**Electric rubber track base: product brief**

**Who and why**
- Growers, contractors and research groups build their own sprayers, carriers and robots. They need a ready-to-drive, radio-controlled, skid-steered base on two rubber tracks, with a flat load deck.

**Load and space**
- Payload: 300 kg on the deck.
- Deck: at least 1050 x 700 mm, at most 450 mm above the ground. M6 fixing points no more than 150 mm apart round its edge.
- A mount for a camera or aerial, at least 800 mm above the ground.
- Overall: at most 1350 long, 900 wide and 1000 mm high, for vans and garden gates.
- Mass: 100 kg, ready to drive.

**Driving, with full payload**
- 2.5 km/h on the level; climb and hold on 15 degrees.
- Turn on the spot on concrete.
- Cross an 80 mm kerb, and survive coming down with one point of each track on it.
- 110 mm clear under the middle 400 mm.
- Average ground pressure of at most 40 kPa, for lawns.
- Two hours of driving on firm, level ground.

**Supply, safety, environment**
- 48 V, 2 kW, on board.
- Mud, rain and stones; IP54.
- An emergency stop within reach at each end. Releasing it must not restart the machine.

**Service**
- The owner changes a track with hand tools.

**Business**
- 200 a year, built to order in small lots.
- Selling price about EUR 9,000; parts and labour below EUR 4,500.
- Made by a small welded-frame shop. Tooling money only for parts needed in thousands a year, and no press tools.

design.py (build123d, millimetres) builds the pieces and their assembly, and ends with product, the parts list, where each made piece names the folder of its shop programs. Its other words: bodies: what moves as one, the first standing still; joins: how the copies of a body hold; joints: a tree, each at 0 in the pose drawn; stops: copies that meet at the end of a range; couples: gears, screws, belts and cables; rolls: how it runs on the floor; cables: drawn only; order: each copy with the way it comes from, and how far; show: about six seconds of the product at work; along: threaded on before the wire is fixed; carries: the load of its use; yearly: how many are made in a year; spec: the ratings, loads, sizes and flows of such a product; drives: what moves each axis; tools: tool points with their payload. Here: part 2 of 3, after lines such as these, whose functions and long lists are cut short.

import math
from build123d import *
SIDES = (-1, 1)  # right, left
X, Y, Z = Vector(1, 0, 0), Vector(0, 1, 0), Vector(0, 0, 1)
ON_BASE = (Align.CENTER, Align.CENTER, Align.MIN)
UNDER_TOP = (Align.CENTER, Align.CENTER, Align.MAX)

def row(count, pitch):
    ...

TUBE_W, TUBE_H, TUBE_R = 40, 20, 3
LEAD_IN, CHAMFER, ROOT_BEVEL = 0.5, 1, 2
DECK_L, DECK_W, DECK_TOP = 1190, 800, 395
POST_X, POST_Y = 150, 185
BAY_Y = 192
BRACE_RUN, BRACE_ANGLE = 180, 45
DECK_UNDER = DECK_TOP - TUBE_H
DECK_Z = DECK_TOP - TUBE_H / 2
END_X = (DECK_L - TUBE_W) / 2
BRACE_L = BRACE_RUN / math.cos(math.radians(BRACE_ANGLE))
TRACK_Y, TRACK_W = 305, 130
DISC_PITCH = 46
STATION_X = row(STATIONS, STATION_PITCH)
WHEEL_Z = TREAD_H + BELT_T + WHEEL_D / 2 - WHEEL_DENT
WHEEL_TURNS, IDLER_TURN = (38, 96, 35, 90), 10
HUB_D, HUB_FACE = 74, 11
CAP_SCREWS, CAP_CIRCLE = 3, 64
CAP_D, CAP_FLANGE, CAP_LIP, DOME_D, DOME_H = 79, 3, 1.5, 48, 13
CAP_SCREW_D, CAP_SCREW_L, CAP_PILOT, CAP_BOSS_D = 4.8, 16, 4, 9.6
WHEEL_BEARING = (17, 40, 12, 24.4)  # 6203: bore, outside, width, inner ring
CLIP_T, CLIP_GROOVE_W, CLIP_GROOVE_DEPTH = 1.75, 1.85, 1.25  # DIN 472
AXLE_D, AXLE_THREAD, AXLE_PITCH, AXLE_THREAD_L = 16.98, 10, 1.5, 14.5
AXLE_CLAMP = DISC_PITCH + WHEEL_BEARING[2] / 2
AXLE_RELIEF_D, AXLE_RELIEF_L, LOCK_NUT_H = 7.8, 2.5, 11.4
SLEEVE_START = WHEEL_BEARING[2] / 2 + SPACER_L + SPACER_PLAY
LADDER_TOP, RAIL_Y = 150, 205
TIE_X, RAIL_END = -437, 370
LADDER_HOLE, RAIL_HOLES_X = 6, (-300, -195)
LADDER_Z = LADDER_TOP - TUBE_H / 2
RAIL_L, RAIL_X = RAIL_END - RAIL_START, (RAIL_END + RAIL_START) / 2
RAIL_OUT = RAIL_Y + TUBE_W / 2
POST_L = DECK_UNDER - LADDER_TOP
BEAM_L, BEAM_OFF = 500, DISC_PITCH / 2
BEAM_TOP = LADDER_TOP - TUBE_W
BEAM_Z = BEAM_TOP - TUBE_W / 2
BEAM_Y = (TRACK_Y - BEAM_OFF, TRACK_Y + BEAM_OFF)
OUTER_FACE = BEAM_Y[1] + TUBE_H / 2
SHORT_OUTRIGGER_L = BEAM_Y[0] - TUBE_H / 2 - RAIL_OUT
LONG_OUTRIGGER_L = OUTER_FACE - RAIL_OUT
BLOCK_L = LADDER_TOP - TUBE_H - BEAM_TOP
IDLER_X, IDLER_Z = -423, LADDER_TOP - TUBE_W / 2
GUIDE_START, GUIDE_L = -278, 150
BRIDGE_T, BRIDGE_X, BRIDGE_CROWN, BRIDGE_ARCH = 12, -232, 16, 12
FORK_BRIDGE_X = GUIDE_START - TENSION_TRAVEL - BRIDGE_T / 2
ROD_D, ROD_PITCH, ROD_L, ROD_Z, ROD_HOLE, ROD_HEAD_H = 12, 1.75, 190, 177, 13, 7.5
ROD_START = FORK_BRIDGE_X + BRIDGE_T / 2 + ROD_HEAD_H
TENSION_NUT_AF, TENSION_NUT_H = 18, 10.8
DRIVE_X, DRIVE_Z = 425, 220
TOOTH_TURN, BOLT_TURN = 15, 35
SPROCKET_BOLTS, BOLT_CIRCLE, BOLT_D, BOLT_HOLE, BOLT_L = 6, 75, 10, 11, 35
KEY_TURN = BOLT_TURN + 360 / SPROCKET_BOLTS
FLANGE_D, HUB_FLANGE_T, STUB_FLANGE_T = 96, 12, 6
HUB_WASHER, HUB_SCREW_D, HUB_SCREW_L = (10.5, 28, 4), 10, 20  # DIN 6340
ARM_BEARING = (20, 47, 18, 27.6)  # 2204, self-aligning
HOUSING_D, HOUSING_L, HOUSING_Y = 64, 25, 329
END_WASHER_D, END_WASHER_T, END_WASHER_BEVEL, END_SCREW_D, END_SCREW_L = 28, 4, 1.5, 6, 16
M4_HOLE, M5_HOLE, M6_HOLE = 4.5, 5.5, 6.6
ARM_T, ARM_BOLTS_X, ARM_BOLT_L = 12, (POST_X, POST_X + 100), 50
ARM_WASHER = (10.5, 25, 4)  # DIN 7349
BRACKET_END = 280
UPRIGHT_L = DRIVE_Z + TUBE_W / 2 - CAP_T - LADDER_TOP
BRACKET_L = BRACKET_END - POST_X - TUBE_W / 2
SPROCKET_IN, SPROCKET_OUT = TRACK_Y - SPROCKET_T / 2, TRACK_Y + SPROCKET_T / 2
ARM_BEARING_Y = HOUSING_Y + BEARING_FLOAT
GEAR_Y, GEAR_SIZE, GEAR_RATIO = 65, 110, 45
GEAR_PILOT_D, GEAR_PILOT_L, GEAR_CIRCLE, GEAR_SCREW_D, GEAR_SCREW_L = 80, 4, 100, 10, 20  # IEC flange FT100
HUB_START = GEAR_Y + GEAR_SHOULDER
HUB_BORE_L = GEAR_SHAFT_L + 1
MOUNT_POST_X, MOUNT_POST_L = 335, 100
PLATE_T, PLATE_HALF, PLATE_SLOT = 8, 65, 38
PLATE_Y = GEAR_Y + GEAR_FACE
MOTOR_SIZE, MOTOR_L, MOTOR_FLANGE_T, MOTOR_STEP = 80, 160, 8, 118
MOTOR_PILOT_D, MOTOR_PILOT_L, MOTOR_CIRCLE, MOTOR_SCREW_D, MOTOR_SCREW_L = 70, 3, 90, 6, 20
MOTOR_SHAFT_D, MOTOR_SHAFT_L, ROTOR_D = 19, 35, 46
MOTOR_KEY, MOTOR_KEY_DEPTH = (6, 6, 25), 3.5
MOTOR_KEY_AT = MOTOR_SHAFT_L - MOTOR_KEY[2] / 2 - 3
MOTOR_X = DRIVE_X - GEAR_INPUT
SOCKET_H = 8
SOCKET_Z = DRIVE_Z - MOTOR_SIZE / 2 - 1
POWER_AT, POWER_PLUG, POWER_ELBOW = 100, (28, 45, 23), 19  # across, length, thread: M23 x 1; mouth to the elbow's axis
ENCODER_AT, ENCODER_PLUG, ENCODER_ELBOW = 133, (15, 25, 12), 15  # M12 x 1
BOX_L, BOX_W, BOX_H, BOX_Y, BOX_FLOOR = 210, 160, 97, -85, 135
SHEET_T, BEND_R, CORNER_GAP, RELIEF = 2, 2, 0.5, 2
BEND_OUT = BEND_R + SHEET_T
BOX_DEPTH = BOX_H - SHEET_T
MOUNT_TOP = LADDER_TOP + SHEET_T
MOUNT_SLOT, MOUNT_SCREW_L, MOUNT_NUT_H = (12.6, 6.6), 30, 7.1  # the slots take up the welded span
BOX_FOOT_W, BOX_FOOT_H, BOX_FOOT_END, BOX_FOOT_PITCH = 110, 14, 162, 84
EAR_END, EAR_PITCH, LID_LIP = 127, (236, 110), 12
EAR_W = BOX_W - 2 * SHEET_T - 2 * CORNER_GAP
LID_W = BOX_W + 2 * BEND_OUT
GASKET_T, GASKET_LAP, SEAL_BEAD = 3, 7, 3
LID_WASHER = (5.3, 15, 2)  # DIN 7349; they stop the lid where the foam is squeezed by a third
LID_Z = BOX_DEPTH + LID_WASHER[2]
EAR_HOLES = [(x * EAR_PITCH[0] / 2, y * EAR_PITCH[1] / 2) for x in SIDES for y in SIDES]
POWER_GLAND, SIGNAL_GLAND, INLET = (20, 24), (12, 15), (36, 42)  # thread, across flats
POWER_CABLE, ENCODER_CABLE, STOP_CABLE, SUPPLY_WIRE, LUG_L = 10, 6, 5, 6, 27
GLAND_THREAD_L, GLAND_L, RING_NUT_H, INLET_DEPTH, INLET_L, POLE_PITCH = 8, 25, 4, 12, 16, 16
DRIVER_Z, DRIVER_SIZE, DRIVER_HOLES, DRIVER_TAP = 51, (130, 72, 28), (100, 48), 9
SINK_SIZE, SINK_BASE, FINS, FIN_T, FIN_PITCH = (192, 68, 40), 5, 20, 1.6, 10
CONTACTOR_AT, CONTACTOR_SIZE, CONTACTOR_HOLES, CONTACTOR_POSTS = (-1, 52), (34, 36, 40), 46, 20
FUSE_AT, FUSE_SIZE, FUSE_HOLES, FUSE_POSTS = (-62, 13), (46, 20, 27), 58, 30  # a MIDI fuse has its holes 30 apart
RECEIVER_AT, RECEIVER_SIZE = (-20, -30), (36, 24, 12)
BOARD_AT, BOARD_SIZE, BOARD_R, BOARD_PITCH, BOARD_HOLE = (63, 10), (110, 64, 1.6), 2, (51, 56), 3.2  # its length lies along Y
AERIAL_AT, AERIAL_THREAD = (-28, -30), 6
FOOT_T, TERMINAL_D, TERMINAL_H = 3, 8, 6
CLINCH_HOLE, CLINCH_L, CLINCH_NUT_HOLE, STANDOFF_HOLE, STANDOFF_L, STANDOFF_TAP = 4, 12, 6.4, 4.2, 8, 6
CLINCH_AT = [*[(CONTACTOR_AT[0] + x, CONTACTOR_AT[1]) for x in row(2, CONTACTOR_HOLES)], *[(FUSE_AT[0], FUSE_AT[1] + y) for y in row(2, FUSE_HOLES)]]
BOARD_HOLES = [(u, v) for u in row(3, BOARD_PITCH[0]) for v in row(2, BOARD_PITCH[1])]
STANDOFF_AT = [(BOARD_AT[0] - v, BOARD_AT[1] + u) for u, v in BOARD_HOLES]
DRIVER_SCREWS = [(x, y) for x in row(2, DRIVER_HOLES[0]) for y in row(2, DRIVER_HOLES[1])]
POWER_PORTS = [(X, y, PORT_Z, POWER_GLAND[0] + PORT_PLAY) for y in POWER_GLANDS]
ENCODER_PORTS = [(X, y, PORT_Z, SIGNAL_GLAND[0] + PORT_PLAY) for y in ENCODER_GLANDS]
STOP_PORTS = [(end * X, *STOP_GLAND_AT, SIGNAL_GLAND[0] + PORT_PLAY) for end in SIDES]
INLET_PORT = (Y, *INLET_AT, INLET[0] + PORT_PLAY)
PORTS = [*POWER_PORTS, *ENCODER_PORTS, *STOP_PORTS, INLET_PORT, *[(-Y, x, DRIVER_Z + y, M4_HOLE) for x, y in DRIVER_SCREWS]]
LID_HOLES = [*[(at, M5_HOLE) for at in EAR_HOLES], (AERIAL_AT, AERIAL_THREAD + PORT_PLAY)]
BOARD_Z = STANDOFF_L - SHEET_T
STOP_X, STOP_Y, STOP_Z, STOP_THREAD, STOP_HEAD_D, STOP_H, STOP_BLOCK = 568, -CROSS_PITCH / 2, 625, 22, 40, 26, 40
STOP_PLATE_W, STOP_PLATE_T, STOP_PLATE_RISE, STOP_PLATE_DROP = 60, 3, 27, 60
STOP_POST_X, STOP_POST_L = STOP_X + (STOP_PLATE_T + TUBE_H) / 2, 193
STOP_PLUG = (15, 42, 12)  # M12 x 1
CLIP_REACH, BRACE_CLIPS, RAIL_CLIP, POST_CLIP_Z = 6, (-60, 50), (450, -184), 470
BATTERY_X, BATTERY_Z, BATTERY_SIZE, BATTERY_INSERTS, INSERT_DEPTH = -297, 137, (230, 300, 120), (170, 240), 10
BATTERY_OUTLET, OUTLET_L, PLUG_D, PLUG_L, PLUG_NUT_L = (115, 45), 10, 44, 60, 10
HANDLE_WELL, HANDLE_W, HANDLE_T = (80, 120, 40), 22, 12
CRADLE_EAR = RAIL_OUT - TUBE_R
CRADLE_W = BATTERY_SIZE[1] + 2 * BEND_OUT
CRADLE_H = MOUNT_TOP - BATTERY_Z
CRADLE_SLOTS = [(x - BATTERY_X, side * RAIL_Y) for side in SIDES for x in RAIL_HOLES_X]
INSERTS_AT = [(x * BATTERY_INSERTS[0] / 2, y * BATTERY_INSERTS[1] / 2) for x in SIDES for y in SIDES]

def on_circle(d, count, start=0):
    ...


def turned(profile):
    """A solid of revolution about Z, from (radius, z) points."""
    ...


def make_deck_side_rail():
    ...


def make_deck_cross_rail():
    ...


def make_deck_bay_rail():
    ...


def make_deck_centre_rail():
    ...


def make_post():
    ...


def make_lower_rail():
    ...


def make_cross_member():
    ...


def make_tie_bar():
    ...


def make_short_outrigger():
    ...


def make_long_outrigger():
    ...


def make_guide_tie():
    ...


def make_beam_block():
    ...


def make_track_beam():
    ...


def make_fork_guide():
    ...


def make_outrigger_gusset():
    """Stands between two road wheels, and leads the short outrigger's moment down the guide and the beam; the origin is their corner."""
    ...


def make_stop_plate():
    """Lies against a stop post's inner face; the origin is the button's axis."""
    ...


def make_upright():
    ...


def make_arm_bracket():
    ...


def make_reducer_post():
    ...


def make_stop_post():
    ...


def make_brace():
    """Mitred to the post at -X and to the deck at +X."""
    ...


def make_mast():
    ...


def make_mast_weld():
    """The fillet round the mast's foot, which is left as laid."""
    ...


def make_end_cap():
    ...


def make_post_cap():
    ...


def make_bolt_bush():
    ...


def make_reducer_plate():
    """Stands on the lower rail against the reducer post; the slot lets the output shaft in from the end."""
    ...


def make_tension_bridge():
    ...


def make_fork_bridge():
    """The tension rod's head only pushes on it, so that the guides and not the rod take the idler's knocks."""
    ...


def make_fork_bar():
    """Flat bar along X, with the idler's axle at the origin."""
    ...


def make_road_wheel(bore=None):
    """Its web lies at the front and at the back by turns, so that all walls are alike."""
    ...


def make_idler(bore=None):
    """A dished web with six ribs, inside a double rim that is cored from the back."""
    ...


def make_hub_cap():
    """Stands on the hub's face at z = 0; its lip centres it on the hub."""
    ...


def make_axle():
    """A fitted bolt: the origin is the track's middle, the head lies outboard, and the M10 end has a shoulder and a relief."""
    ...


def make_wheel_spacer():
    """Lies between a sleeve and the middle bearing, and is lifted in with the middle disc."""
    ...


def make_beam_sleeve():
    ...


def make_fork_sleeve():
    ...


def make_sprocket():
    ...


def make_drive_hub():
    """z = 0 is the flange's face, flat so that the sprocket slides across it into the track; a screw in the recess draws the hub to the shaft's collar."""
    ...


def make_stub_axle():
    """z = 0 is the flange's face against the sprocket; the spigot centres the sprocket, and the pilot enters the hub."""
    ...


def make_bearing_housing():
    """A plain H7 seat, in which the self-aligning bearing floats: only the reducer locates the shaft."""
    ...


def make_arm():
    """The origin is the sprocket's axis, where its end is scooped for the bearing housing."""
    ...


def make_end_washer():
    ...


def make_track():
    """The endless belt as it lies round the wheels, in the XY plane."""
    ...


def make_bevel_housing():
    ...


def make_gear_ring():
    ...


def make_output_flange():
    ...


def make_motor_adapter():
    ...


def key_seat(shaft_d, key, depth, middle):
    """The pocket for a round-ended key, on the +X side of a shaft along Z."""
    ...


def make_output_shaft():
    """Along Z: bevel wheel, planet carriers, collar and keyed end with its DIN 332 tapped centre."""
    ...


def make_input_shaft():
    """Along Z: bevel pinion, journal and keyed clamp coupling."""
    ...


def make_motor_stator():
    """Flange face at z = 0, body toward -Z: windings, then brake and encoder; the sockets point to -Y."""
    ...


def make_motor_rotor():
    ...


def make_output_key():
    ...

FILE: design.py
def make_motor_key():
    return key_seat(MOTOR_SHAFT_D, MOTOR_KEY, MOTOR_KEY_DEPTH, MOTOR_KEY_AT)


def angled_plug(d, length, thread, elbow):
    """A keyed round plug with its mouth at z = 0 and its outlet toward +X; its coupling nut is drawn as one with it"""
    r = d / 2
    with BuildPart() as plug:
        Cylinder(r, elbow + r, align=ON_BASE)
        fillet(plug.edges().sort_by(Axis.Z)[-1], r / 4)
        with BuildSketch(Plane.YZ):
            with Locations((0, elbow)):
                Circle(0.75 * r)
        extrude(amount=length)
        Cylinder(thread / 2, SOCKET_H - 1, align=ON_BASE, mode=Mode.SUBTRACT)
    return plug.part


def make_power_plug():
    return angled_plug(*POWER_PLUG, POWER_ELBOW)


def make_encoder_plug():
    return angled_plug(*ENCODER_PLUG, ENCODER_ELBOW)


# ---------------------------------------------------------------- Control box

def channel(width, height, length, plane):
    """A bent channel whose inside floor is at 0, open toward its plane's +Y."""
    with BuildPart() as part:
        with BuildSketch(plane):
            with Locations((0, -SHEET_T)):
                RectangleRounded(width, 2 * height, BEND_R + SHEET_T, align=(Align.CENTER, Align.MIN))
            RectangleRounded(width - 2 * SHEET_T, 2 * height - 2 * SHEET_T, BEND_R, align=(Align.CENTER, Align.MIN), mode=Mode.SUBTRACT)
            with Locations((0, height - SHEET_T)):
                Rectangle(width, height, align=(Align.CENTER, Align.MIN), mode=Mode.SUBTRACT)
        extrude(amount=length / 2, both=True)
    return part.part


def port(way, along, z):
    """The outer face of the box's wall at one of its holes."""
    at = (way.X * BOX_L / 2, along, z) if way.X else (along, way.Y * BOX_W / 2, z)
    return Plane(at, x_dir=Y if way.X else X, z_dir=way).location


def make_control_tray():
    """Four walls folded up; the end walls fold out into ears for the lid."""
    flat_l, flat_w = BOX_L - 2 * BEND_OUT, BOX_W - 2 * BEND_OUT
    wall_x, wall_foot = BOX_L / 2, BEND_R + RELIEF
    with BuildPart() as tray:
        add(channel(BOX_W, BOX_H, flat_l, Plane.YZ))
        add(channel(BOX_L, wall_foot + SHEET_T + 1, flat_w, Plane.XZ))
        with Locations(*[(0, way * (BOX_W - SHEET_T) / 2, wall_foot) for way in SIDES]):
            Box(BOX_L, SHEET_T, BOX_DEPTH - wall_foot, align=ON_BASE)
        with BuildPart() as end_wall:
            with BuildSketch(Plane.XZ) as section:
                Polygon((wall_x - SHEET_T, wall_foot), (wall_x, wall_foot), (wall_x, BOX_DEPTH - SHEET_T), (EAR_END, BOX_DEPTH - SHEET_T),
                        (EAR_END, BOX_DEPTH), (wall_x - SHEET_T, BOX_DEPTH), align=None)
                fillet(section.vertices().group_by(Axis.Y)[-1].sort_by(Axis.X)[0], BEND_OUT)
                fillet([v for v in section.vertices() if abs(v.X - wall_x) < 0.01 and v.Y > BOX_DEPTH / 2], BEND_R)
            extrude(amount=EAR_W / 2, both=True)
            mirror(about=Plane.YZ)
        for points, d in ((EAR_HOLES, CLINCH_NUT_HOLE), (CLINCH_AT, CLINCH_HOLE), (STANDOFF_AT, STANDOFF_HOLE)):
            with Locations(*points):
                Hole(d / 2)
        for *at, d in PORTS:
            with Locations(port(*at)):
                Hole(d / 2, SHEET_T)
    return tray.part


def make_box_foot():
    """An angle on the tray's end wall, in the box's own X; its flat leg lies on z = 0, the cross member's top."""
    wall = BOX_L / 2
    corners = [(wall, SHEET_T - BOX_FOOT_H), (wall, SHEET_T), (BOX_FOOT_END, SHEET_T), (BOX_FOOT_END, 0), (wall + SHEET_T, 0), (wall + SHEET_T, SHEET_T - BOX_FOOT_H)]
    with BuildPart() as foot:
        with BuildSketch(Plane.XZ) as section:
            Polygon(*corners, align=None)
            for corner, radius in ((corners[1], BEND_OUT), (corners[4], BEND_R)):
                fillet(section.vertices().sort_by_distance(corner)[0], radius)
        extrude(amount=BOX_FOOT_W / 2, both=True)
        with BuildSketch():
            with Locations(*[(POST_X, y) for y in row(2, BOX_FOOT_PITCH)]):
                SlotOverall(*MOUNT_SLOT)
        extrude(amount=SHEET_T, mode=Mode.SUBTRACT)
    return foot.part


def make_control_lid():
    """Its underside is at z = 0; the lips hang over the tray's side walls."""
    with BuildPart() as lid:
        add(channel(LID_W, LID_LIP, BOX_L, Plane((0, 0, 0), x_dir=(0, -1, 0), z_dir=(1, 0, 0))))
        Box(2 * EAR_END, EAR_W, SHEET_T, align=ON_BASE)
        for at, d in LID_HOLES:
            with Locations(at):
                Hole(d / 2)
    return lid.part


def make_lid_gasket():
    """Closed-cell foam at its free thickness, under z = 0; the lid's washers are bonded to the lid in its notches."""
    with BuildPart() as gasket:
        with BuildSketch():
            Rectangle(BOX_L, BOX_W)
            Rectangle(EAR_PITCH[0], EAR_W)
            RectangleRounded(BOX_L - 2 * GASKET_LAP, BOX_W - 2 * GASKET_LAP, 3, mode=Mode.SUBTRACT)
            with Locations(*EAR_HOLES):
                Circle(LID_WASHER[1] / 2, mode=Mode.SUBTRACT)
        extrude(amount=-GASKET_T)
    return gasket.part


def corner_seal(side):
    """Sealant in the seam and both reliefs of the tray's corner at +X."""
    x, y, reach = BOX_L / 2, BOX_W / 2, SHEET_T + SEAL_BEAD
    with BuildPart() as seal:
        with BuildSketch():
            Polygon((x - reach, y - SHEET_T), (x - SHEET_T, y - reach), (x, y - reach), (x, y), (x - reach, y), align=None)
        extrude(amount=BOX_DEPTH)
        with Locations((x, y, -SHEET_T)):
            Box(reach + 1, reach + 1, SHEET_T + BEND_R + RELIEF + 1, align=(Align.MAX, Align.MAX, Align.MIN))
        with Locations((x + BEND_R, y, BOX_DEPTH)):
            Box(BEND_OUT, reach, BEND_OUT, align=(Align.MAX, Align.MAX, Align.MAX))
        add(make_control_tray(), mode=Mode.SUBTRACT)
        if side < 0:
            mirror(about=Plane.XZ, mode=Mode.REPLACE)
    return seal.part


def make_right_corner_seal():
    return corner_seal(-1)


def make_left_corner_seal():
    return corner_seal(1)


def make_stop_board():
    with BuildPart() as board:
        with BuildSketch():
            RectangleRounded(*BOARD_SIZE[:2], BOARD_R)
            with Locations(*BOARD_HOLES):
                Circle(BOARD_HOLE / 2, mode=Mode.SUBTRACT)
        extrude(amount=BOARD_SIZE[2])
    return board.part


def make_motor_driver():
    """Its cooling face, with four tapped holes, is at z = 0."""
    with BuildPart() as driver:
        Box(*DRIVER_SIZE, align=ON_BASE)
        fillet(driver.edges().group_by(Axis.Z)[-1], 2)
        with Locations(*DRIVER_SCREWS):
            Cylinder(2, DRIVER_TAP, align=ON_BASE, mode=Mode.SUBTRACT)
    return driver.part


def make_heat_sink():
    """Stands on the wall behind the driver, with its fins upright."""
    length, height, depth = SINK_SIZE
    with BuildPart() as sink:
        Box(length, height, SINK_BASE, align=ON_BASE)
        with GridLocations(FIN_PITCH, 0, FINS, 1):
            Box(FIN_T, height, depth, align=ON_BASE)
        with Locations(*DRIVER_SCREWS):
            Hole(M4_HOLE / 2)
    return sink.part


def two_terminals(size, holes, posts):
    """A moulded body on a foot, with two terminal posts on top."""
    with BuildPart() as unit:
        with BuildSketch():
            SlotCenterToCenter(holes, 10)
            with GridLocations(holes, 0, 2, 1):
                Circle(M4_HOLE / 2, mode=Mode.SUBTRACT)
        extrude(amount=FOOT_T)
        with BuildSketch():
            RectangleRounded(*size[:2], 4)
        extrude(amount=size[2])
        with Locations(*[(x, 0, size[2]) for x in row(2, posts)]):
            Cylinder(TERMINAL_D / 2, TERMINAL_H, align=ON_BASE)
    return unit.part


def make_contactor():
    return two_terminals(CONTACTOR_SIZE, CONTACTOR_HOLES, CONTACTOR_POSTS)


def make_fuse_holder():
    return two_terminals(FUSE_SIZE, FUSE_HOLES, FUSE_POSTS)


def make_receiver():
    with BuildPart() as receiver:
        Box(*RECEIVER_SIZE, align=ON_BASE)
        fillet(receiver.edges().filter_by(Axis.Z), 2)
    return receiver.part


def gland(thread, across_flats, cable_d):
    """Bears on the wall at z = 0, thread toward -Z; the O-ring in its shoulder is drawn as one with it"""
    with BuildPart() as part:
        Cylinder(thread / 2, GLAND_THREAD_L, align=UNDER_TOP)
        with BuildSketch():
            RegularPolygon(across_flats / 2, 6, major_radius=False)
        extrude(amount=4)
        Cylinder(across_flats / 2 - 0.5, GLAND_L, align=ON_BASE)
        fillet(part.edges().sort_by(Axis.Z)[-1], 3)
        Hole(cable_d / 2)
    return part.part


def make_power_gland():
    return gland(*POWER_GLAND, POWER_CABLE)


def make_encoder_gland():
    return gland(*SIGNAL_GLAND, ENCODER_CABLE)


def make_stop_gland():
    return gland(*SIGNAL_GLAND, STOP_CABLE)


def socket_room():
    """What the plug fills: a round with a key and two pins."""
    r = INLET[0] / 2 - 3
    with BuildSketch() as room:
        Circle(r)
        with Locations((0, r)):
            Rectangle(4, 4, mode=Mode.SUBTRACT)
        with GridLocations(POLE_PITCH, 0, 2, 1):
            Circle(3, mode=Mode.SUBTRACT)
    return room.sketch


def make_battery_socket():
    """Keyed two-pole panel socket; bears on the wall at z = 0."""
    thread, flange = INLET
    with BuildPart() as socket:
        Cylinder(thread / 2, INLET_DEPTH, align=UNDER_TOP)
        Cylinder(flange / 2, 3, align=ON_BASE)
        Cylinder(thread / 2, INLET_L, align=ON_BASE)
        extrude(Pos(0, 0, INLET_L) * socket_room(), amount=-INLET_DEPTH, mode=Mode.SUBTRACT)
    return socket.part


def make_stop_button():
    """Latching mushroom head for a 22 mm panel hole; bears on its plate at z = 0."""
    thread, head = STOP_THREAD / 2, STOP_HEAD_D / 2
    with BuildPart() as button:
        add(turned([(0, -12), (thread, -12), (thread, 0), (15, 0), (15, 7), (9, 9), (9, 15), (head, 17), (head, STOP_H), (0, STOP_H)]))
        fillet(button.edges().sort_by(Axis.Z)[-1], 5)
    return button.part


def make_stop_contact():
    """A sealed block that takes the button's thread from behind the plate; its face is at z = 0, its socket toward +X."""
    with BuildPart() as block:
        Box(STOP_BLOCK, STOP_BLOCK, STOP_BLOCK, align=UNDER_TOP)
        fillet(block.edges().filter_by(Axis.Z), 3)
        Hole(STOP_THREAD / 2, 12)
        with Locations(Plane((STOP_BLOCK / 2, 0, -STOP_BLOCK / 2), z_dir=X)):
            Cylinder(STOP_PLUG[2] / 2, SOCKET_H, align=ON_BASE)
    return block.part


def make_stop_plug():
    """A keyed round plug with its mouth at z = 0; its coupling nut is drawn as one with it"""
    r, length, nut = STOP_PLUG[0] / 2, STOP_PLUG[1], STOP_PLUG[2] / 2
    return turned([(nut, 0), (r, 0), (r, length / 2), (r - 2, length / 2 + 2), (r - 3, length), (0, length), (0, SOCKET_H - 1), (nut, SOCKET_H - 1)])


def make_aerial():
    with BuildPart() as aerial:
        add(turned([(0, -9), (AERIAL_THREAD / 2, -9), (AERIAL_THREAD / 2, 0), (5, 0), (5, 12), (4, 36), (0, 36)]))
        fillet(aerial.edges().sort_by(Axis.Z)[-1], 3)
    return aerial.part


# ---------------------------------------------------------------- Battery

def make_battery_cradle():
    """A hat section whose ears lie on the lower rails, so that it stays up with its screws out."""
    wall = CRADLE_W / 2
    half = [(0, -SHEET_T), (wall, -SHEET_T), (wall, CRADLE_H - SHEET_T), (CRADLE_EAR, CRADLE_H - SHEET_T), (CRADLE_EAR, CRADLE_H),
            (wall - SHEET_T, CRADLE_H), (wall - SHEET_T, 0), (0, 0)]
    with BuildPart() as cradle:
        with BuildSketch(Plane.YZ) as section:
            Polygon(*half, align=None)
            for corner, radius in ((half[1], BEND_OUT), (half[2], BEND_R), (half[5], BEND_OUT), (half[6], BEND_R)):
                fillet(section.vertices().sort_by_distance(corner)[0], radius)
            mirror(about=Plane.YZ)
        extrude(amount=BATTERY_SIZE[0] / 2, both=True)
        with Locations(*INSERTS_AT):
            Hole(M6_HOLE / 2)
        with BuildSketch():
            with Locations(*CRADLE_SLOTS):
                SlotOverall(*MOUNT_SLOT, rotation=90)
        extrude(amount=CRADLE_H, mode=Mode.SUBTRACT)
    return cradle.part


def make_battery():
    """It lifts out through the deck by the handle in its top. Its leads leave at +X; the isolating switch and the charging socket are at -X."""
    length, width, height = BATTERY_SIZE
    with BuildPart() as battery:
        Box(length, width, height, align=ON_BASE)
        fillet(battery.edges().filter_by(Axis.Y), 6)
        with Locations((0, 0, height)):
            Box(*HANDLE_WELL, align=UNDER_TOP, mode=Mode.SUBTRACT)
            Box(HANDLE_W, HANDLE_WELL[1], HANDLE_T, align=UNDER_TOP)
        with Locations(Plane((length / 2, *BATTERY_OUTLET), z_dir=X)):
            Cylinder(1.5 * SUPPLY_WIRE, OUTLET_L, align=ON_BASE)
        with Locations(*[Plane((-length / 2, y, 2 * height / 3), z_dir=-X) for y in row(2, 60)]):
            Cylinder(12, 4, align=ON_BASE)
        with Locations(*INSERTS_AT):
            Cylinder(3, INSERT_DEPTH, align=ON_BASE, mode=Mode.SUBTRACT)
    return battery.part


def make_battery_plug():
    """Its grip stands on the socket's mouth at z = 0."""
    r, nut = PLUG_D / 2, INLET[0] / 2  # its coupling nut is drawn as one with it
    with BuildPart() as plug:
        add(turned([(0, 0), (nut, 0), (nut, -PLUG_NUT_L), (r, -PLUG_NUT_L), (r, PLUG_L / 4), (nut, PLUG_L / 3), (nut - 3, PLUG_L), (0, PLUG_L)]))
        extrude(socket_room(), amount=-INLET_DEPTH)
    return plug.part


def make_cable_clip():
    """Its foot is at z = 0; the lead runs along X."""
    with BuildPart() as clip:
        Box(20, 20, 2, align=ON_BASE)
        with BuildSketch(Plane.YZ):
            with Locations((0, CLIP_REACH)):
                Circle(CLIP_REACH - 1)
                Circle(STOP_CABLE / 2 + 0.25, mode=Mode.SUBTRACT)
        extrude(amount=5, both=True)
    return clip.part


# ---------------------------------------------------------------- Standard parts

def shank(d, length):
    return turned([(0, 0), (0, -length), (d / 2 - 0.6, -length), (d / 2, 0.6 - length), (d / 2, 0)])


def hexagon(across_flats, height):
    """A hexagon on z = 0 with chamfered corners."""
    r, corner = across_flats / 2, across_flats / math.sqrt(3)
    cut = min((corner - r) * 0.8, height / 4)
    with BuildPart() as part:
        with BuildSketch():
            RegularPolygon(corner, 6)
        extrude(amount=height)
        add(turned([(0, 0), (r - 0.05, 0), (corner + 0.05, cut), (corner + 0.05, height - cut), (r - 0.05, height), (0, height)]), mode=Mode.INTERSECT)
    return part.part


def hex_nut(d, across_flats, height):
    with BuildPart() as nut:
        add(hexagon(across_flats, height))
        Hole(d / 2)
    return nut.part

def hex_bolt(d, length, across_flats, head):
    with BuildPart() as bolt:
        add(hexagon(across_flats, head))
        add(shank(d, length))
    return bolt.part


def socket_screw(d, length, head_d, head_h, key, crown):
    with BuildPart() as screw:
        Cylinder(head_d / 2, head_h, align=ON_BASE)
        fillet(screw.edges().sort_by(Axis.Z)[-1], crown)
        add(shank(d, length))
        with BuildSketch(Plane.XY.offset(head_h)):
            RegularPolygon(key / 2, 6, major_radius=False)
        extrude(amount=-0.55 * head_h, mode=Mode.SUBTRACT)
    return screw.part


def make_cap_screw():
    r, head = CAP_SCREW_D / 2, 4
    with BuildPart() as screw:
        Cylinder(4.55, head, align=ON_BASE)
        fillet(screw.edges().sort_by(Axis.Z)[-1], 2)
        add(turned([(0, 0), (0, -CAP_SCREW_L), (0.5, -CAP_SCREW_L), (r, 3.8 - CAP_SCREW_L), (r, 0)]))
        with Locations((0, 0, head)):
            for turn in (0, 90):
                Box(4.4, 0.9, 2, rotation=(0, 0, turn), align=UNDER_TOP, mode=Mode.SUBTRACT)
    return screw.part


def flange_nut(d, across_flats, height, flange):
    """A lock nut with its flange on z = 0."""
    neck = across_flats / 2 - 0.5
    with BuildPart() as nut:
        add(hexagon(across_flats, height - d / 5))
        add(turned([(0, 0), (flange / 2, 0), (flange / 2, 0.15 * d), (neck, 0.32 * d), (neck, height - d / 10), (neck - 0.07 * d, height), (0, height)]))
        Hole(d / 2)
    return nut.part


def make_lock_nut():
    """DIN 6927 M10."""
    return flange_nut(AXLE_THREAD, 15, LOCK_NUT_H, 21.8)


def make_box_nut():
    """DIN 6926 M5."""
    return flange_nut(5, 8, MOUNT_NUT_H, 11.8)


def washer(bore, outside, thickness):
    return turned([(bore / 2, 0), (outside / 2, 0), (outside / 2, thickness), (bore / 2, thickness)])


def inner_ring(bore, outside, width, ring):
    return turned([(bore / 2 + 0.3, 0), (ring / 2, 0), (ring / 2, width), (bore / 2 + 0.3, width), (bore / 2, width - 0.3), (bore / 2, 0.3)])


def outer_ring(bore, outside, width, ring):
    """With its balls and both seals."""
    r, lip, seal = outside / 2, outside / 2 - 2.8, ring / 2 + 0.05
    return turned([(lip, 0), (r - 0.3, 0), (r, 0.3), (r, width - 0.3), (r - 0.3, width), (lip, width), (lip, width - 0.3), (seal, width - 0.3), (seal, 0.3), (lip, 0.3)])


def ball_rows(play=0):
    """The room that the 2204's two rows of balls sweep, under its spherical raceway."""
    _, outside, width, ring = ARM_BEARING
    with BuildPart() as rows:
        with Locations((0, 0, width / 2)):
            Sphere(outside / 2 - 3 + play)
            Cylinder(outside / 2, width - 4 + 2 * play, mode=Mode.INTERSECT)
        Hole(ring / 2 - 1)
    return rows.part


def make_arm_bearing_inner():
    with BuildPart() as ring:
        add(inner_ring(*ARM_BEARING))
        add(ball_rows())
    return ring.part


def make_arm_bearing_outer():
    with BuildPart() as ring:
        add(outer_ring(*ARM_BEARING))
        add(ball_rows(0.05), mode=Mode.SUBTRACT)
    return ring.part


def circlip(bore):
    """DIN 472, as it sits in its groove."""
    r = bore / 2 + CLIP_GROOVE_DEPTH
    with BuildPart() as clip:
        with BuildSketch():
            Circle(r)
            Circle(r - 3.8, mode=Mode.SUBTRACT)
            eyes = [((r - 3.6) * math.cos(a), (r - 3.6) * math.sin(a)) for a in map(math.radians, (-25, 25))]
            with Locations(*eyes):
                Circle(3)
            Rectangle(r, r * 0.52, align=(Align.MIN, Align.CENTER), mode=Mode.SUBTRACT)
            with Locations(*eyes):
                Circle(1.25, mode=Mode.SUBTRACT)
        extrude(amount=CLIP_T)
    return clip.part


def make_clinch_nut():
    """M5; its body stands on z = 0, and its shank lies in the sheet."""
    r = CLINCH_NUT_HOLE / 2
    return turned([(2.5, 2), (4.35, 2), (4.35, 0), (r, 0), (r, -0.9), (2.5, -0.9)])


def make_clinch_stud():
    """Flush with the sheet's far face at z = 0."""
    r = CLINCH_HOLE / 2
    return turned([(0, 0), (r, 0), (r, CLINCH_L - LEAD_IN), (r - LEAD_IN, CLINCH_L), (0, CLINCH_L)])


def make_unit_nut():
    """ISO 10511 M4."""
    with BuildPart() as nut:
        add(hexagon(7, 3.2))
        add(turned([(0, 3.2), (3.3, 3.2), (2.8, 5), (0, 5)]))
        Hole(CLINCH_HOLE / 2)
    return nut.part


def make_standoff():
    """Closed at its head, so that no hole passes the floor."""
    r, floor = STANDOFF_HOLE / 2, STANDOFF_L - STANDOFF_TAP
    return turned([(0, 0), (r, 0), (r, STANDOFF_L), (1.5, STANDOFF_L), (1.5, floor), (0, floor)])


# ---------------------------------------------------------------- Places

def place(at, z=Z, x=X):
    return Plane(at, x_dir=x, z_dir=z).location


def across(x, y, z):
    """A tube that runs along Y."""
    return place((x, y, z), x=Y)


def standing(x, y, z):
    """A tube that runs along Z."""
    return place((x, y, z), z=-X, x=Z)


def facing(x, y, z, way, turn=0):
    """Z along way * Y, and X turned up from the product's X by turn."""
    return place((x, y, z), z=way * Y, x=(math.cos(math.radians(turn)), 0, math.sin(math.radians(turn))))


def in_box(x, y, z=0):
    return (x, BOX_Y + y, BOX_FLOOR + z)


# Axles 1 to 5 are on the right, 6 to 10 on the left, each idler first. Each has an inner, a middle and an outer disc.
AXLES = [(side, x, z, turn) for side in SIDES for x, z, turn in [(IDLER_X, IDLER_Z, IDLER_TURN), *[(x, WHEEL_Z, t) for x, t in zip(STATION_X, WHEEL_TURNS)]]]
IDLER_AXLES = [axle for axle in AXLES if axle[1] == IDLER_X]
ROAD_AXLES = [axle for axle in AXLES if axle[1] != IDLER_X]


def discs(axles, rows=(-1, 0, 1)):
    return [facing(x, side * (TRACK_Y + k * DISC_PITCH), z, side * (k or 1), turn) for side, x, z, turn in axles for k in rows]


def from_middle(axles, distance):
    """Both ways from each track's middle, the inner one first."""
    return [facing(x, side * (TRACK_Y + k * distance), z, side * k) for side, x, z, _ in axles for k in SIDES]


def on_drive(y, turn=BOLT_TURN):
    return [facing(DRIVE_X, side * y, DRIVE_Z, side, turn) for side in SIDES]


def brace_place(end, side):
    c, s = math.cos(math.radians(BRACE_ANGLE)), math.sin(math.radians(BRACE_ANGLE))
    middle = (end * (POST_X + TUBE_W / 2 + BRACE_RUN / 2), side * BAY_Y, DECK_UNDER - BRACE_L * s / 2)
    return place(middle, z=(-end * s, 0, c), x=(end * c, 0, s))


def stop_place(end, out=0):
    """On a stop button's axis: Z outward, Y up."""
    return place((end * (STOP_X + out), STOP_Y, STOP_Z), z=end * X, x=end * Y)


def stop_clips(end):
    """Two on the right brace's inner face, one under the bay rail and one on the stop post, each with X toward the button."""
    brace = brace_place(end, -1)
    way = Plane(brace).x_dir
    on_brace = [place(brace.position + way * along + Y * TUBE_H / 2, z=Y, x=way) for along in BRACE_CLIPS]
    on_post = place((end * (STOP_X + STOP_PLATE_T / 2), STOP_Y, POST_CLIP_Z), z=-end * X, x=Z)
    return [*on_brace, place((end * RAIL_CLIP[0], RAIL_CLIP[1], DECK_UNDER), z=-Z, x=end * X), on_post]


def stop_socket(end):
    """At the stop plug's mouth, Z along the plug."""
    return place((end * (STOP_X - STOP_PLATE_T / 2 - STOP_BLOCK / 2), STOP_Y, STOP_Z - STOP_BLOCK / 2 - 1), z=-Z)


if __name__ == "__main__":
    corners = [(end, side) for end in SIDES for side in SIDES]
    beams = [side * y for side in SIDES for y in BEAM_Y]
    side_y = (DECK_W - TUBE_W) / 2
    caps = [
        *[place((end * DECK_L / 2, side * side_y, DECK_Z), z=end * X, x=Y) for end, side in corners],
        *[place((end * BEAM_L / 2, y, BEAM_Z), z=end * X, x=Z) for y in beams for end in SIDES],
        *[facing(TIE_X, side * RAIL_OUT, LADDER_Z, side) for side in SIDES],
        *[place((RAIL_END, side * RAIL_Y, LADDER_Z), z=X, x=Y) for side in SIDES],
        *[facing(POST_X, side * OUTER_FACE, LADDER_Z, side) for side in SIDES],
        *[place((POST_X, side * BEAM_Y[1], LADDER_TOP + UPRIGHT_L)) for side in SIDES],
        *[place((BRACKET_END, side * BEAM_Y[1], DRIVE_Z), z=X, x=Z) for side in SIDES],
        *[place((end * STOP_POST_X, STOP_Y, DECK_TOP + STOP_POST_L), x=Y) for end in SIDES],
    ]
    reducers = [Location((DRIVE_X, side * GEAR_Y, DRIVE_Z), (90 - side * 90, 0, 0)) for side in SIDES]
    motors = [place((MOTOR_X, side * GEAR_Y, DRIVE_Z), z=X, x=Y) for side in SIDES]
    rotors = [place((MOTOR_X, side * GEAR_Y, DRIVE_Z), z=X, x=Z) for side in SIDES]
    hub_caps = [disc * Pos(0, 0, HUB_FACE) for disc in discs(AXLES, SIDES)]
    wheel_bearings = [disc * Pos(0, 0, -WHEEL_BEARING[2] / 2) for disc in discs(AXLES)]
    box = place(in_box(0, 0))
    power_ports, encoder_ports, stop_ports = ([box * port(*at) for *at, _ in ports] for ports in (POWER_PORTS, ENCODER_PORTS, STOP_PORTS))
    inlet, sink = box * port(*INLET_PORT[:3]), box * port(-Y, 0, DRIVER_Z)
    behind_wall = Pos(0, 0, -SHEET_T - RING_NUT_H)
    lid_top = LID_Z + SHEET_T
    cradle = place((BATTERY_X, 0, BATTERY_Z))
    mounts = [*[(end * POST_X, BOX_Y + y) for end in SIDES for y in row(2, BOX_FOOT_PITCH)], *[(x, side * RAIL_Y) for side in SIDES for x in RAIL_HOLES_X]]

    def copies(piece, places):
        return [where * piece for where in places]

    assembly = Compound(children=[
        *copies(make_deck_side_rail(), [place((0, side * side_y, DECK_Z)) for side in SIDES]),  # Deck side rail
        *copies(make_deck_cross_rail(), [across(x, 0, DECK_Z) for x in (-END_X, -POST_X, POST_X, END_X)]),  # Deck cross rail
        *copies(make_deck_bay_rail(), [place((end * (POST_X + END_X) / 2, side * BAY_Y, DECK_Z)) for end, side in corners]),  # Deck bay rail
        place((0, 0, DECK_Z)) * make_deck_centre_rail(),  # Deck centre rail-1
        place((-POST_X, 0, DECK_TOP)) * make_mast(),  # Mast-1
        place((-POST_X, 0, DECK_TOP)) * make_mast_weld(),  # Mast weld-1
        *copies(make_post(), [standing(end * POST_X, side * POST_Y, LADDER_TOP + POST_L / 2) for end, side in corners]),  # Post
        *copies(make_brace(), [brace_place(end, side) for end, side in corners]),  # Brace
        *copies(make_lower_rail(), [place((RAIL_X, side * RAIL_Y, LADDER_Z)) for side in SIDES]),  # Lower rail
        *copies(make_cross_member(), [across(end * POST_X, 0, LADDER_Z) for end in SIDES]),  # Cross member
        across(TIE_X, 0, LADDER_Z) * make_tie_bar(),  # Tie bar-1
        *copies(make_short_outrigger(), [across(-POST_X, side * (RAIL_OUT + SHORT_OUTRIGGER_L / 2), LADDER_Z) for side in SIDES]),  # Short outrigger
        *copies(make_long_outrigger(), [across(POST_X, side * (RAIL_OUT + LONG_OUTRIGGER_L / 2), LADDER_Z) for side in SIDES]),  # Long outrigger
        *copies(make_guide_tie(), [across(-POST_X, side * TRACK_Y, LADDER_Z) for side in SIDES]),  # Guide tie
        *copies(make_beam_block(), [place((POST_X, y, BEAM_TOP + BLOCK_L / 2), z=Y, x=Z) for y in beams]),  # Beam block
        *copies(make_track_beam(), [place((0, y, BEAM_Z)) for y in beams]),  # Track beam
        *copies(make_fork_guide(), [place((GUIDE_START + GUIDE_L / 2, y, IDLER_Z)) for y in beams]),  # Fork guide
        *copies(make_outrigger_gusset(), [place((-POST_X, side * (RAIL_OUT + SHORT_OUTRIGGER_L), LADDER_TOP - TUBE_H), z=side * X, x=side * Y)
                                          for side in SIDES]),  # Outrigger gusset
        *copies(make_tension_bridge(), [place((BRIDGE_X, side * TRACK_Y, ROD_Z), z=X, x=Y) for side in SIDES]),  # Tension bridge
        *copies(make_upright(), [standing(POST_X, side * BEAM_Y[1], LADDER_TOP + UPRIGHT_L / 2) for side in SIDES]),  # Upright
        *copies(make_arm_bracket(), [place((BRACKET_END - BRACKET_L / 2, side * BEAM_Y[1], DRIVE_Z)) for side in SIDES]),  # Arm bracket
        *copies(make_bolt_bush(), [facing(x, side * (OUTER_FACE - TUBE_H), DRIVE_Z, side) for side in SIDES for x in ARM_BOLTS_X]),  # Bolt bush
        *copies(make_reducer_post(), [standing(MOUNT_POST_X, side * RAIL_Y, LADDER_TOP + MOUNT_POST_L / 2) for side in SIDES]),  # Reducer post
        *copies(make_post_cap(), [place((MOUNT_POST_X, side * RAIL_Y, LADDER_TOP + MOUNT_POST_L)) for side in SIDES]),  # Post cap
        *copies(make_reducer_plate(), [facing(DRIVE_X, side * (PLATE_Y + PLATE_T / 2), DRIVE_Z, -1) for side in SIDES]),  # Reducer plate
        *copies(make_end_cap(), caps),  # End cap
        *copies(make_stop_post(), [standing(end * STOP_POST_X, STOP_Y, DECK_TOP + STOP_POST_L / 2) for end in SIDES]),  # Stop post
        *copies(make_stop_plate(), [stop_place(end) for end in SIDES]),  # Stop plate

        *copies(make_fork_bar(), [place((IDLER_X, y, IDLER_Z)) for y in beams]),  # Fork bar
        *copies(make_fork_bridge(), [place((FORK_BRIDGE_X, side * TRACK_Y, ROD_Z), z=X, x=Y) for side in SIDES]),  # Fork bridge
        *copies(hex_bolt(ROD_D, ROD_L, TENSION_NUT_AF, ROD_HEAD_H), [place((ROD_START, side * TRACK_Y, ROD_Z), z=-X, x=Y) for side in SIDES]),  # Tension rod
        *copies(hex_nut(ROD_D, TENSION_NUT_AF, TENSION_NUT_H), [place((BRIDGE_X + end * (BRIDGE_T / 2 + k * TENSION_NUT_H), side * TRACK_Y, ROD_Z), z=end * X, x=Y)
                                                                for side in SIDES for end in SIDES for k in (0, 1)]),  # Tension nut

        *copies(make_road_wheel(), discs(ROAD_AXLES)),  # Road wheel
        *copies(make_idler(), discs(IDLER_AXLES)),  # Idler
        *copies(inner_ring(*WHEEL_BEARING), wheel_bearings),  # Wheel bearing inner
        *copies(outer_ring(*WHEEL_BEARING), wheel_bearings),  # Wheel bearing outer
        *copies(circlip(WHEEL_BEARING[1]), [bearing * Pos(0, 0, WHEEL_BEARING[2]) for bearing in wheel_bearings]),  # Wheel circlip
        *copies(make_axle(), [facing(x, side * TRACK_Y, z, side) for side, x, z, _ in AXLES]),  # Axle
        *copies(make_beam_sleeve(), from_middle(ROAD_AXLES, SLEEVE_START)),  # Beam sleeve
        *copies(make_fork_sleeve(), from_middle(IDLER_AXLES, SLEEVE_START)),  # Fork sleeve
        *copies(make_wheel_spacer(), from_middle(AXLES, WHEEL_BEARING[2] / 2)),  # Wheel spacer
        *copies(make_lock_nut(), from_middle(AXLES, AXLE_CLAMP)[::2]),  # Axle nut
        *copies(make_hub_cap(), hub_caps),  # Hub cap
        *copies(make_cap_screw(), [cap * Pos(x, y, CAP_FLANGE) for cap in hub_caps for x, y in on_circle(CAP_CIRCLE, CAP_SCREWS)]),  # Cap screw
        *copies(make_track(), [facing(0, side * TRACK_Y, 0, -1) for side in SIDES]),  # Track

        *copies(make_sprocket(), [facing(DRIVE_X, side * TRACK_Y, DRIVE_Z, -1, BOLT_TURN) for side in SIDES]),  # Sprocket
        *copies(make_drive_hub(), on_drive(SPROCKET_IN, KEY_TURN)),  # Drive hub
        *copies(washer(*HUB_WASHER), on_drive(HUB_START + HUB_BORE_L)),  # Hub washer
        *copies(socket_screw(HUB_SCREW_D, HUB_SCREW_L, 16, 10, 8, 1), on_drive(HUB_START + HUB_BORE_L + HUB_WASHER[2])),  # Hub screw
        *copies(make_stub_axle(), on_drive(SPROCKET_OUT)),  # Stub axle
        *copies(hex_bolt(BOLT_D, BOLT_L, 16, 6.4), [stub * Pos(x, y, STUB_FLANGE_T) for stub in on_drive(SPROCKET_OUT)
                                                   for x, y in on_circle(BOLT_CIRCLE, SPROCKET_BOLTS)]),  # Sprocket bolt
        *copies(make_arm(), on_drive(OUTER_FACE + ARM_T / 2, 0)),  # Arm
        *copies(make_bearing_housing(), on_drive(HOUSING_Y, 0)),  # Bearing housing
        *copies(make_arm_bearing_inner(), on_drive(ARM_BEARING_Y)),  # Arm bearing inner
        *copies(make_arm_bearing_outer(), on_drive(ARM_BEARING_Y)),  # Arm bearing outer
        *copies(make_end_washer(), on_drive(ARM_BEARING_Y + ARM_BEARING[2])),  # End washer
        *copies(socket_screw(END_SCREW_D, END_SCREW_L, 10.5, 3.3, 4, 2.8), on_drive(ARM_BEARING_Y + ARM_BEARING[2] + END_WASHER_T)),  # End screw
        *copies(washer(*ARM_WASHER), [facing(x, side * (OUTER_FACE + ARM_T), DRIVE_Z, side) for side in SIDES for x in ARM_BOLTS_X]),  # Arm washer
        *copies(hex_bolt(BOLT_D, ARM_BOLT_L, 16, 6.4), [facing(x, side * (OUTER_FACE + ARM_T + ARM_WASHER[2]), DRIVE_Z, side)
                                                       for side in SIDES for x in ARM_BOLTS_X]),  # Arm bolt
        *copies(make_lock_nut(), [facing(x, side * (OUTER_FACE - TUBE_H), DRIVE_Z, -side) for side in SIDES for x in ARM_BOLTS_X]),  # Arm nut

        *copies(make_bevel_housing(), reducers),  # Bevel housing
        *copies(make_gear_ring(), reducers),  # Gear ring
        *copies(make_output_flange(), reducers),  # Output flange
        *copies(make_motor_adapter(), reducers),  # Motor adapter
        *copies(make_output_shaft(), on_drive(GEAR_Y, KEY_TURN)),  # Output shaft
        *copies(make_output_key(), on_drive(GEAR_Y, KEY_TURN)),  # Output key
        *copies(make_input_shaft(), [place((DRIVE_X, side * GEAR_Y, DRIVE_Z), z=-X, x=Z) for side in SIDES]),  # Input shaft
        *copies(socket_screw(GEAR_SCREW_D, GEAR_SCREW_L, 16, 10, 8, 1), [plate * Pos(x, y) for plate in on_drive(PLATE_Y + PLATE_T, 0)
                                                                         for x, y in on_circle(GEAR_CIRCLE, 4, 45)]),  # Reducer screw
        *copies(make_motor_stator(), motors),  # Motor stator
        *copies(make_motor_rotor(), rotors),  # Motor rotor
        *copies(make_motor_key(), rotors),  # Motor key
        *copies(socket_screw(MOTOR_SCREW_D, MOTOR_SCREW_L, 10, 6, 5, 0.6), [motor * Pos(x, y, -MOTOR_FLANGE_T) * Rot(180, 0, 0) for motor in motors
                                                                           for x, y in on_circle(MOTOR_CIRCLE, 4, 45)]),  # Motor screw
        *copies(make_power_plug(), [place((MOTOR_X - POWER_AT, side * GEAR_Y, SOCKET_Z), z=-Z, x=-Y) for side in SIDES]),  # Power plug
        *copies(make_encoder_plug(), [place((MOTOR_X - ENCODER_AT, side * GEAR_Y, SOCKET_Z), z=-Z, x=-Y) for side in SIDES]),  # Encoder plug

        box * make_control_tray(),  # Control tray-1
        *copies(make_box_foot(), [place((0, BOX_Y, LADDER_TOP), x=end * X) for end in SIDES]),  # Box foot
        *copies(make_right_corner_seal(), [place(in_box(0, 0), x=end * X) for end in SIDES]),  # Right corner seal
        *copies(make_left_corner_seal(), [place(in_box(0, 0), x=end * X) for end in SIDES]),  # Left corner seal
        place(in_box(0, 0, LID_Z)) * make_control_lid(),  # Control lid-1
        place(in_box(0, 0, LID_Z)) * make_lid_gasket(),  # Lid gasket-1
        *copies(washer(*LID_WASHER), [place(in_box(x, y, BOX_DEPTH)) for x, y in EAR_HOLES]),  # Lid washer
        *copies(make_clinch_nut(), [place(in_box(x, y, BOX_DEPTH - SHEET_T), z=-Z) for x, y in EAR_HOLES]),  # Clinch nut
        *copies(socket_screw(5, 12, 9.5, 2.75, 3, 2.3), [place(in_box(x, y, lid_top)) for x, y in EAR_HOLES]),  # Lid screw
        *copies(socket_screw(5, MOUNT_SCREW_L, 9.5, 2.75, 3, 2.3), [place((x, y, LADDER_TOP - TUBE_H), z=-Z) for x, y in mounts]),  # Box screw
        *copies(make_box_nut(), [place((x, y, MOUNT_TOP)) for x, y in mounts]),  # Box nut
        *copies(make_clinch_stud(), [place(in_box(x, y, -SHEET_T)) for x, y in CLINCH_AT]),  # Clinch stud
        *copies(make_unit_nut(), [place(in_box(x, y, FOOT_T)) for x, y in CLINCH_AT]),  # Unit nut
        *copies(make_standoff(), [place(in_box(x, y, -SHEET_T)) for x, y in STANDOFF_AT]),  # Standoff
        place(in_box(*BOARD_AT, BOARD_Z), x=Y) * make_stop_board(),  # Stop board-1
        *copies(socket_screw(3, 6, 5.5, 3, 2.5, 0.3), [place(in_box(x, y, BOARD_Z + BOARD_SIZE[2])) for x, y in STANDOFF_AT]),  # Board screw
        place(in_box(0, SHEET_T - BOX_W / 2, DRIVER_Z), z=Y) * make_motor_driver(),  # Motor driver-1
        sink * make_heat_sink(),  # Heat sink-1
        *copies(socket_screw(4, 14, 7, 4, 3, 0.4), [sink * Pos(x, y, SINK_BASE) for x, y in DRIVER_SCREWS]),  # Driver screw
        place(in_box(*CONTACTOR_AT)) * make_contactor(),  # Contactor-1
        place(in_box(*FUSE_AT), x=Y) * make_fuse_holder(),  # Main fuse-1
        place(in_box(*RECEIVER_AT)) * make_receiver(),  # Receiver-1
        *copies(make_power_gland(), power_ports),  # Power gland
        *copies(hex_nut(*POWER_GLAND, RING_NUT_H), [wall * behind_wall for wall in power_ports]),  # Power gland nut
        *copies(make_encoder_gland(), encoder_ports),  # Encoder gland
        *copies(hex_nut(*SIGNAL_GLAND, RING_NUT_H), [wall * behind_wall for wall in encoder_ports]),  # Encoder gland nut
        *copies(make_stop_gland(), stop_ports),  # Stop gland
        *copies(hex_nut(*SIGNAL_GLAND, RING_NUT_H), [wall * behind_wall for wall in stop_ports]),  # Stop gland nut
        inlet * make_battery_socket(),  # Battery socket-1
        inlet * behind_wall * hex_nut(*INLET, RING_NUT_H),  # Socket nut-1
        place(in_box(*AERIAL_AT, lid_top)) * make_aerial(),  # Aerial-1
        place(in_box(*AERIAL_AT, LID_Z), z=-Z) * hex_nut(AERIAL_THREAD, 10, 3.2),  # Aerial nut-1

        *copies(make_stop_button(), [stop_place(end, STOP_PLATE_T / 2) for end in SIDES]),  # Stop button
        *copies(make_stop_contact(), [stop_place(end, -STOP_PLATE_T / 2) * Rot(0, 0, -90) for end in SIDES]),  # Stop contact
        *copies(make_stop_plug(), [stop_socket(end) for end in SIDES]),  # Stop plug
        *copies(make_cable_clip(), [clip for end in SIDES for clip in stop_clips(end)]),  # Cable clip

        cradle * make_battery_cradle(),  # Battery cradle-1
        cradle * make_battery(),  # Battery-1
        *copies(socket_screw(6, 10, 10.5, 3.3, 4, 2.8), [cradle * place((x, y, -SHEET_T), z=-Z) for x, y in INSERTS_AT]),  # Battery screw
        inlet * Pos(0, 0, INLET_L) * make_battery_plug(),  # Battery plug-1
    ])

# ---------------------------------------------------------------- Product

STEEL, COAT, NYLON, ZINC, BLACK = "mild steel S235", "#1c1c1d paint", "#1a1a1b plastic", "zinc steel", "blackened steel"
NAMES = {-1: "right", 1: "left"}
PAYLOAD = 300  # kg
ROWS = ("inner", "middle", "outer")
REDUCER = f"right-angle planetary reducer, frame 110, {GEAR_RATIO}:1, 260 N m"
MOTOR = "brushless servo motor, frame 80, 48 V 800 W 3000 rpm, IP65, with 48 V spring brake of 2.5 N m and encoder"
STOP = "emergency stop button 22 mm, latching, with its panel seal, IP65"
SWIVEL = "self-aligning ball bearing 2204-2RS, 20 x 47 x 18"


def n(name, *numbers):
    return [f"{name}-{i}" for i in numbers]


def every(name, count):
    return n(name, *range(1, count + 1))

def of_side(name, side, count=1):
    """The copies on that side, of a piece that has count a side."""
    first = 1 if side < 0 else count + 1
    return n(name, *range(first, first + count))


def only_on(side):
    return lambda name: of_side(name, side)[0]


def thread(d, pitch, start, end, male=False):
    return {"male": male, "d": d, "pitch": pitch, "from": list(start), "to": list(end)}


def axial(d, pitch, z0, z1, male=False):
    return thread(d, pitch, (0, 0, z0), (0, 0, z1), male)


def made(name, material=STEEL, finish=COAT, **more):
    return {name: {"folder": name.lower().replace(" ", "_"), "material": material, "finish": finish, **more}}


def bought(name, what, finish=None, **more):
    return {name: {"bought": what, **({"finish": finish} if finish else {}), **more}}


SECTIONS = ["Deck side rail", "Deck cross rail", "Deck bay rail", "Deck centre rail", "Mast", "Post", "Brace", "Lower rail", "Cross member", "Tie bar",
            "Short outrigger", "Long outrigger", "Guide tie", "Beam block", "Track beam", "Fork guide", "Upright", "Arm bracket", "Reducer post", "Stop post", "Fork bar"]
FITTINGS = ["Tension bridge", "Fork bridge", "Outrigger gusset", "Beam sleeve", "Fork sleeve", "Bolt bush", "Post cap", "Reducer plate", "Stop plate", "End cap",
            "Arm", "Bearing housing"]
LOCK_NUT = dict(what="DIN 6927 M10 all-metal flange lock nut", material="steel", grams=12, threads=[axial(10, 1.5, 0, LOCK_NUT_H)])
pieces = {}
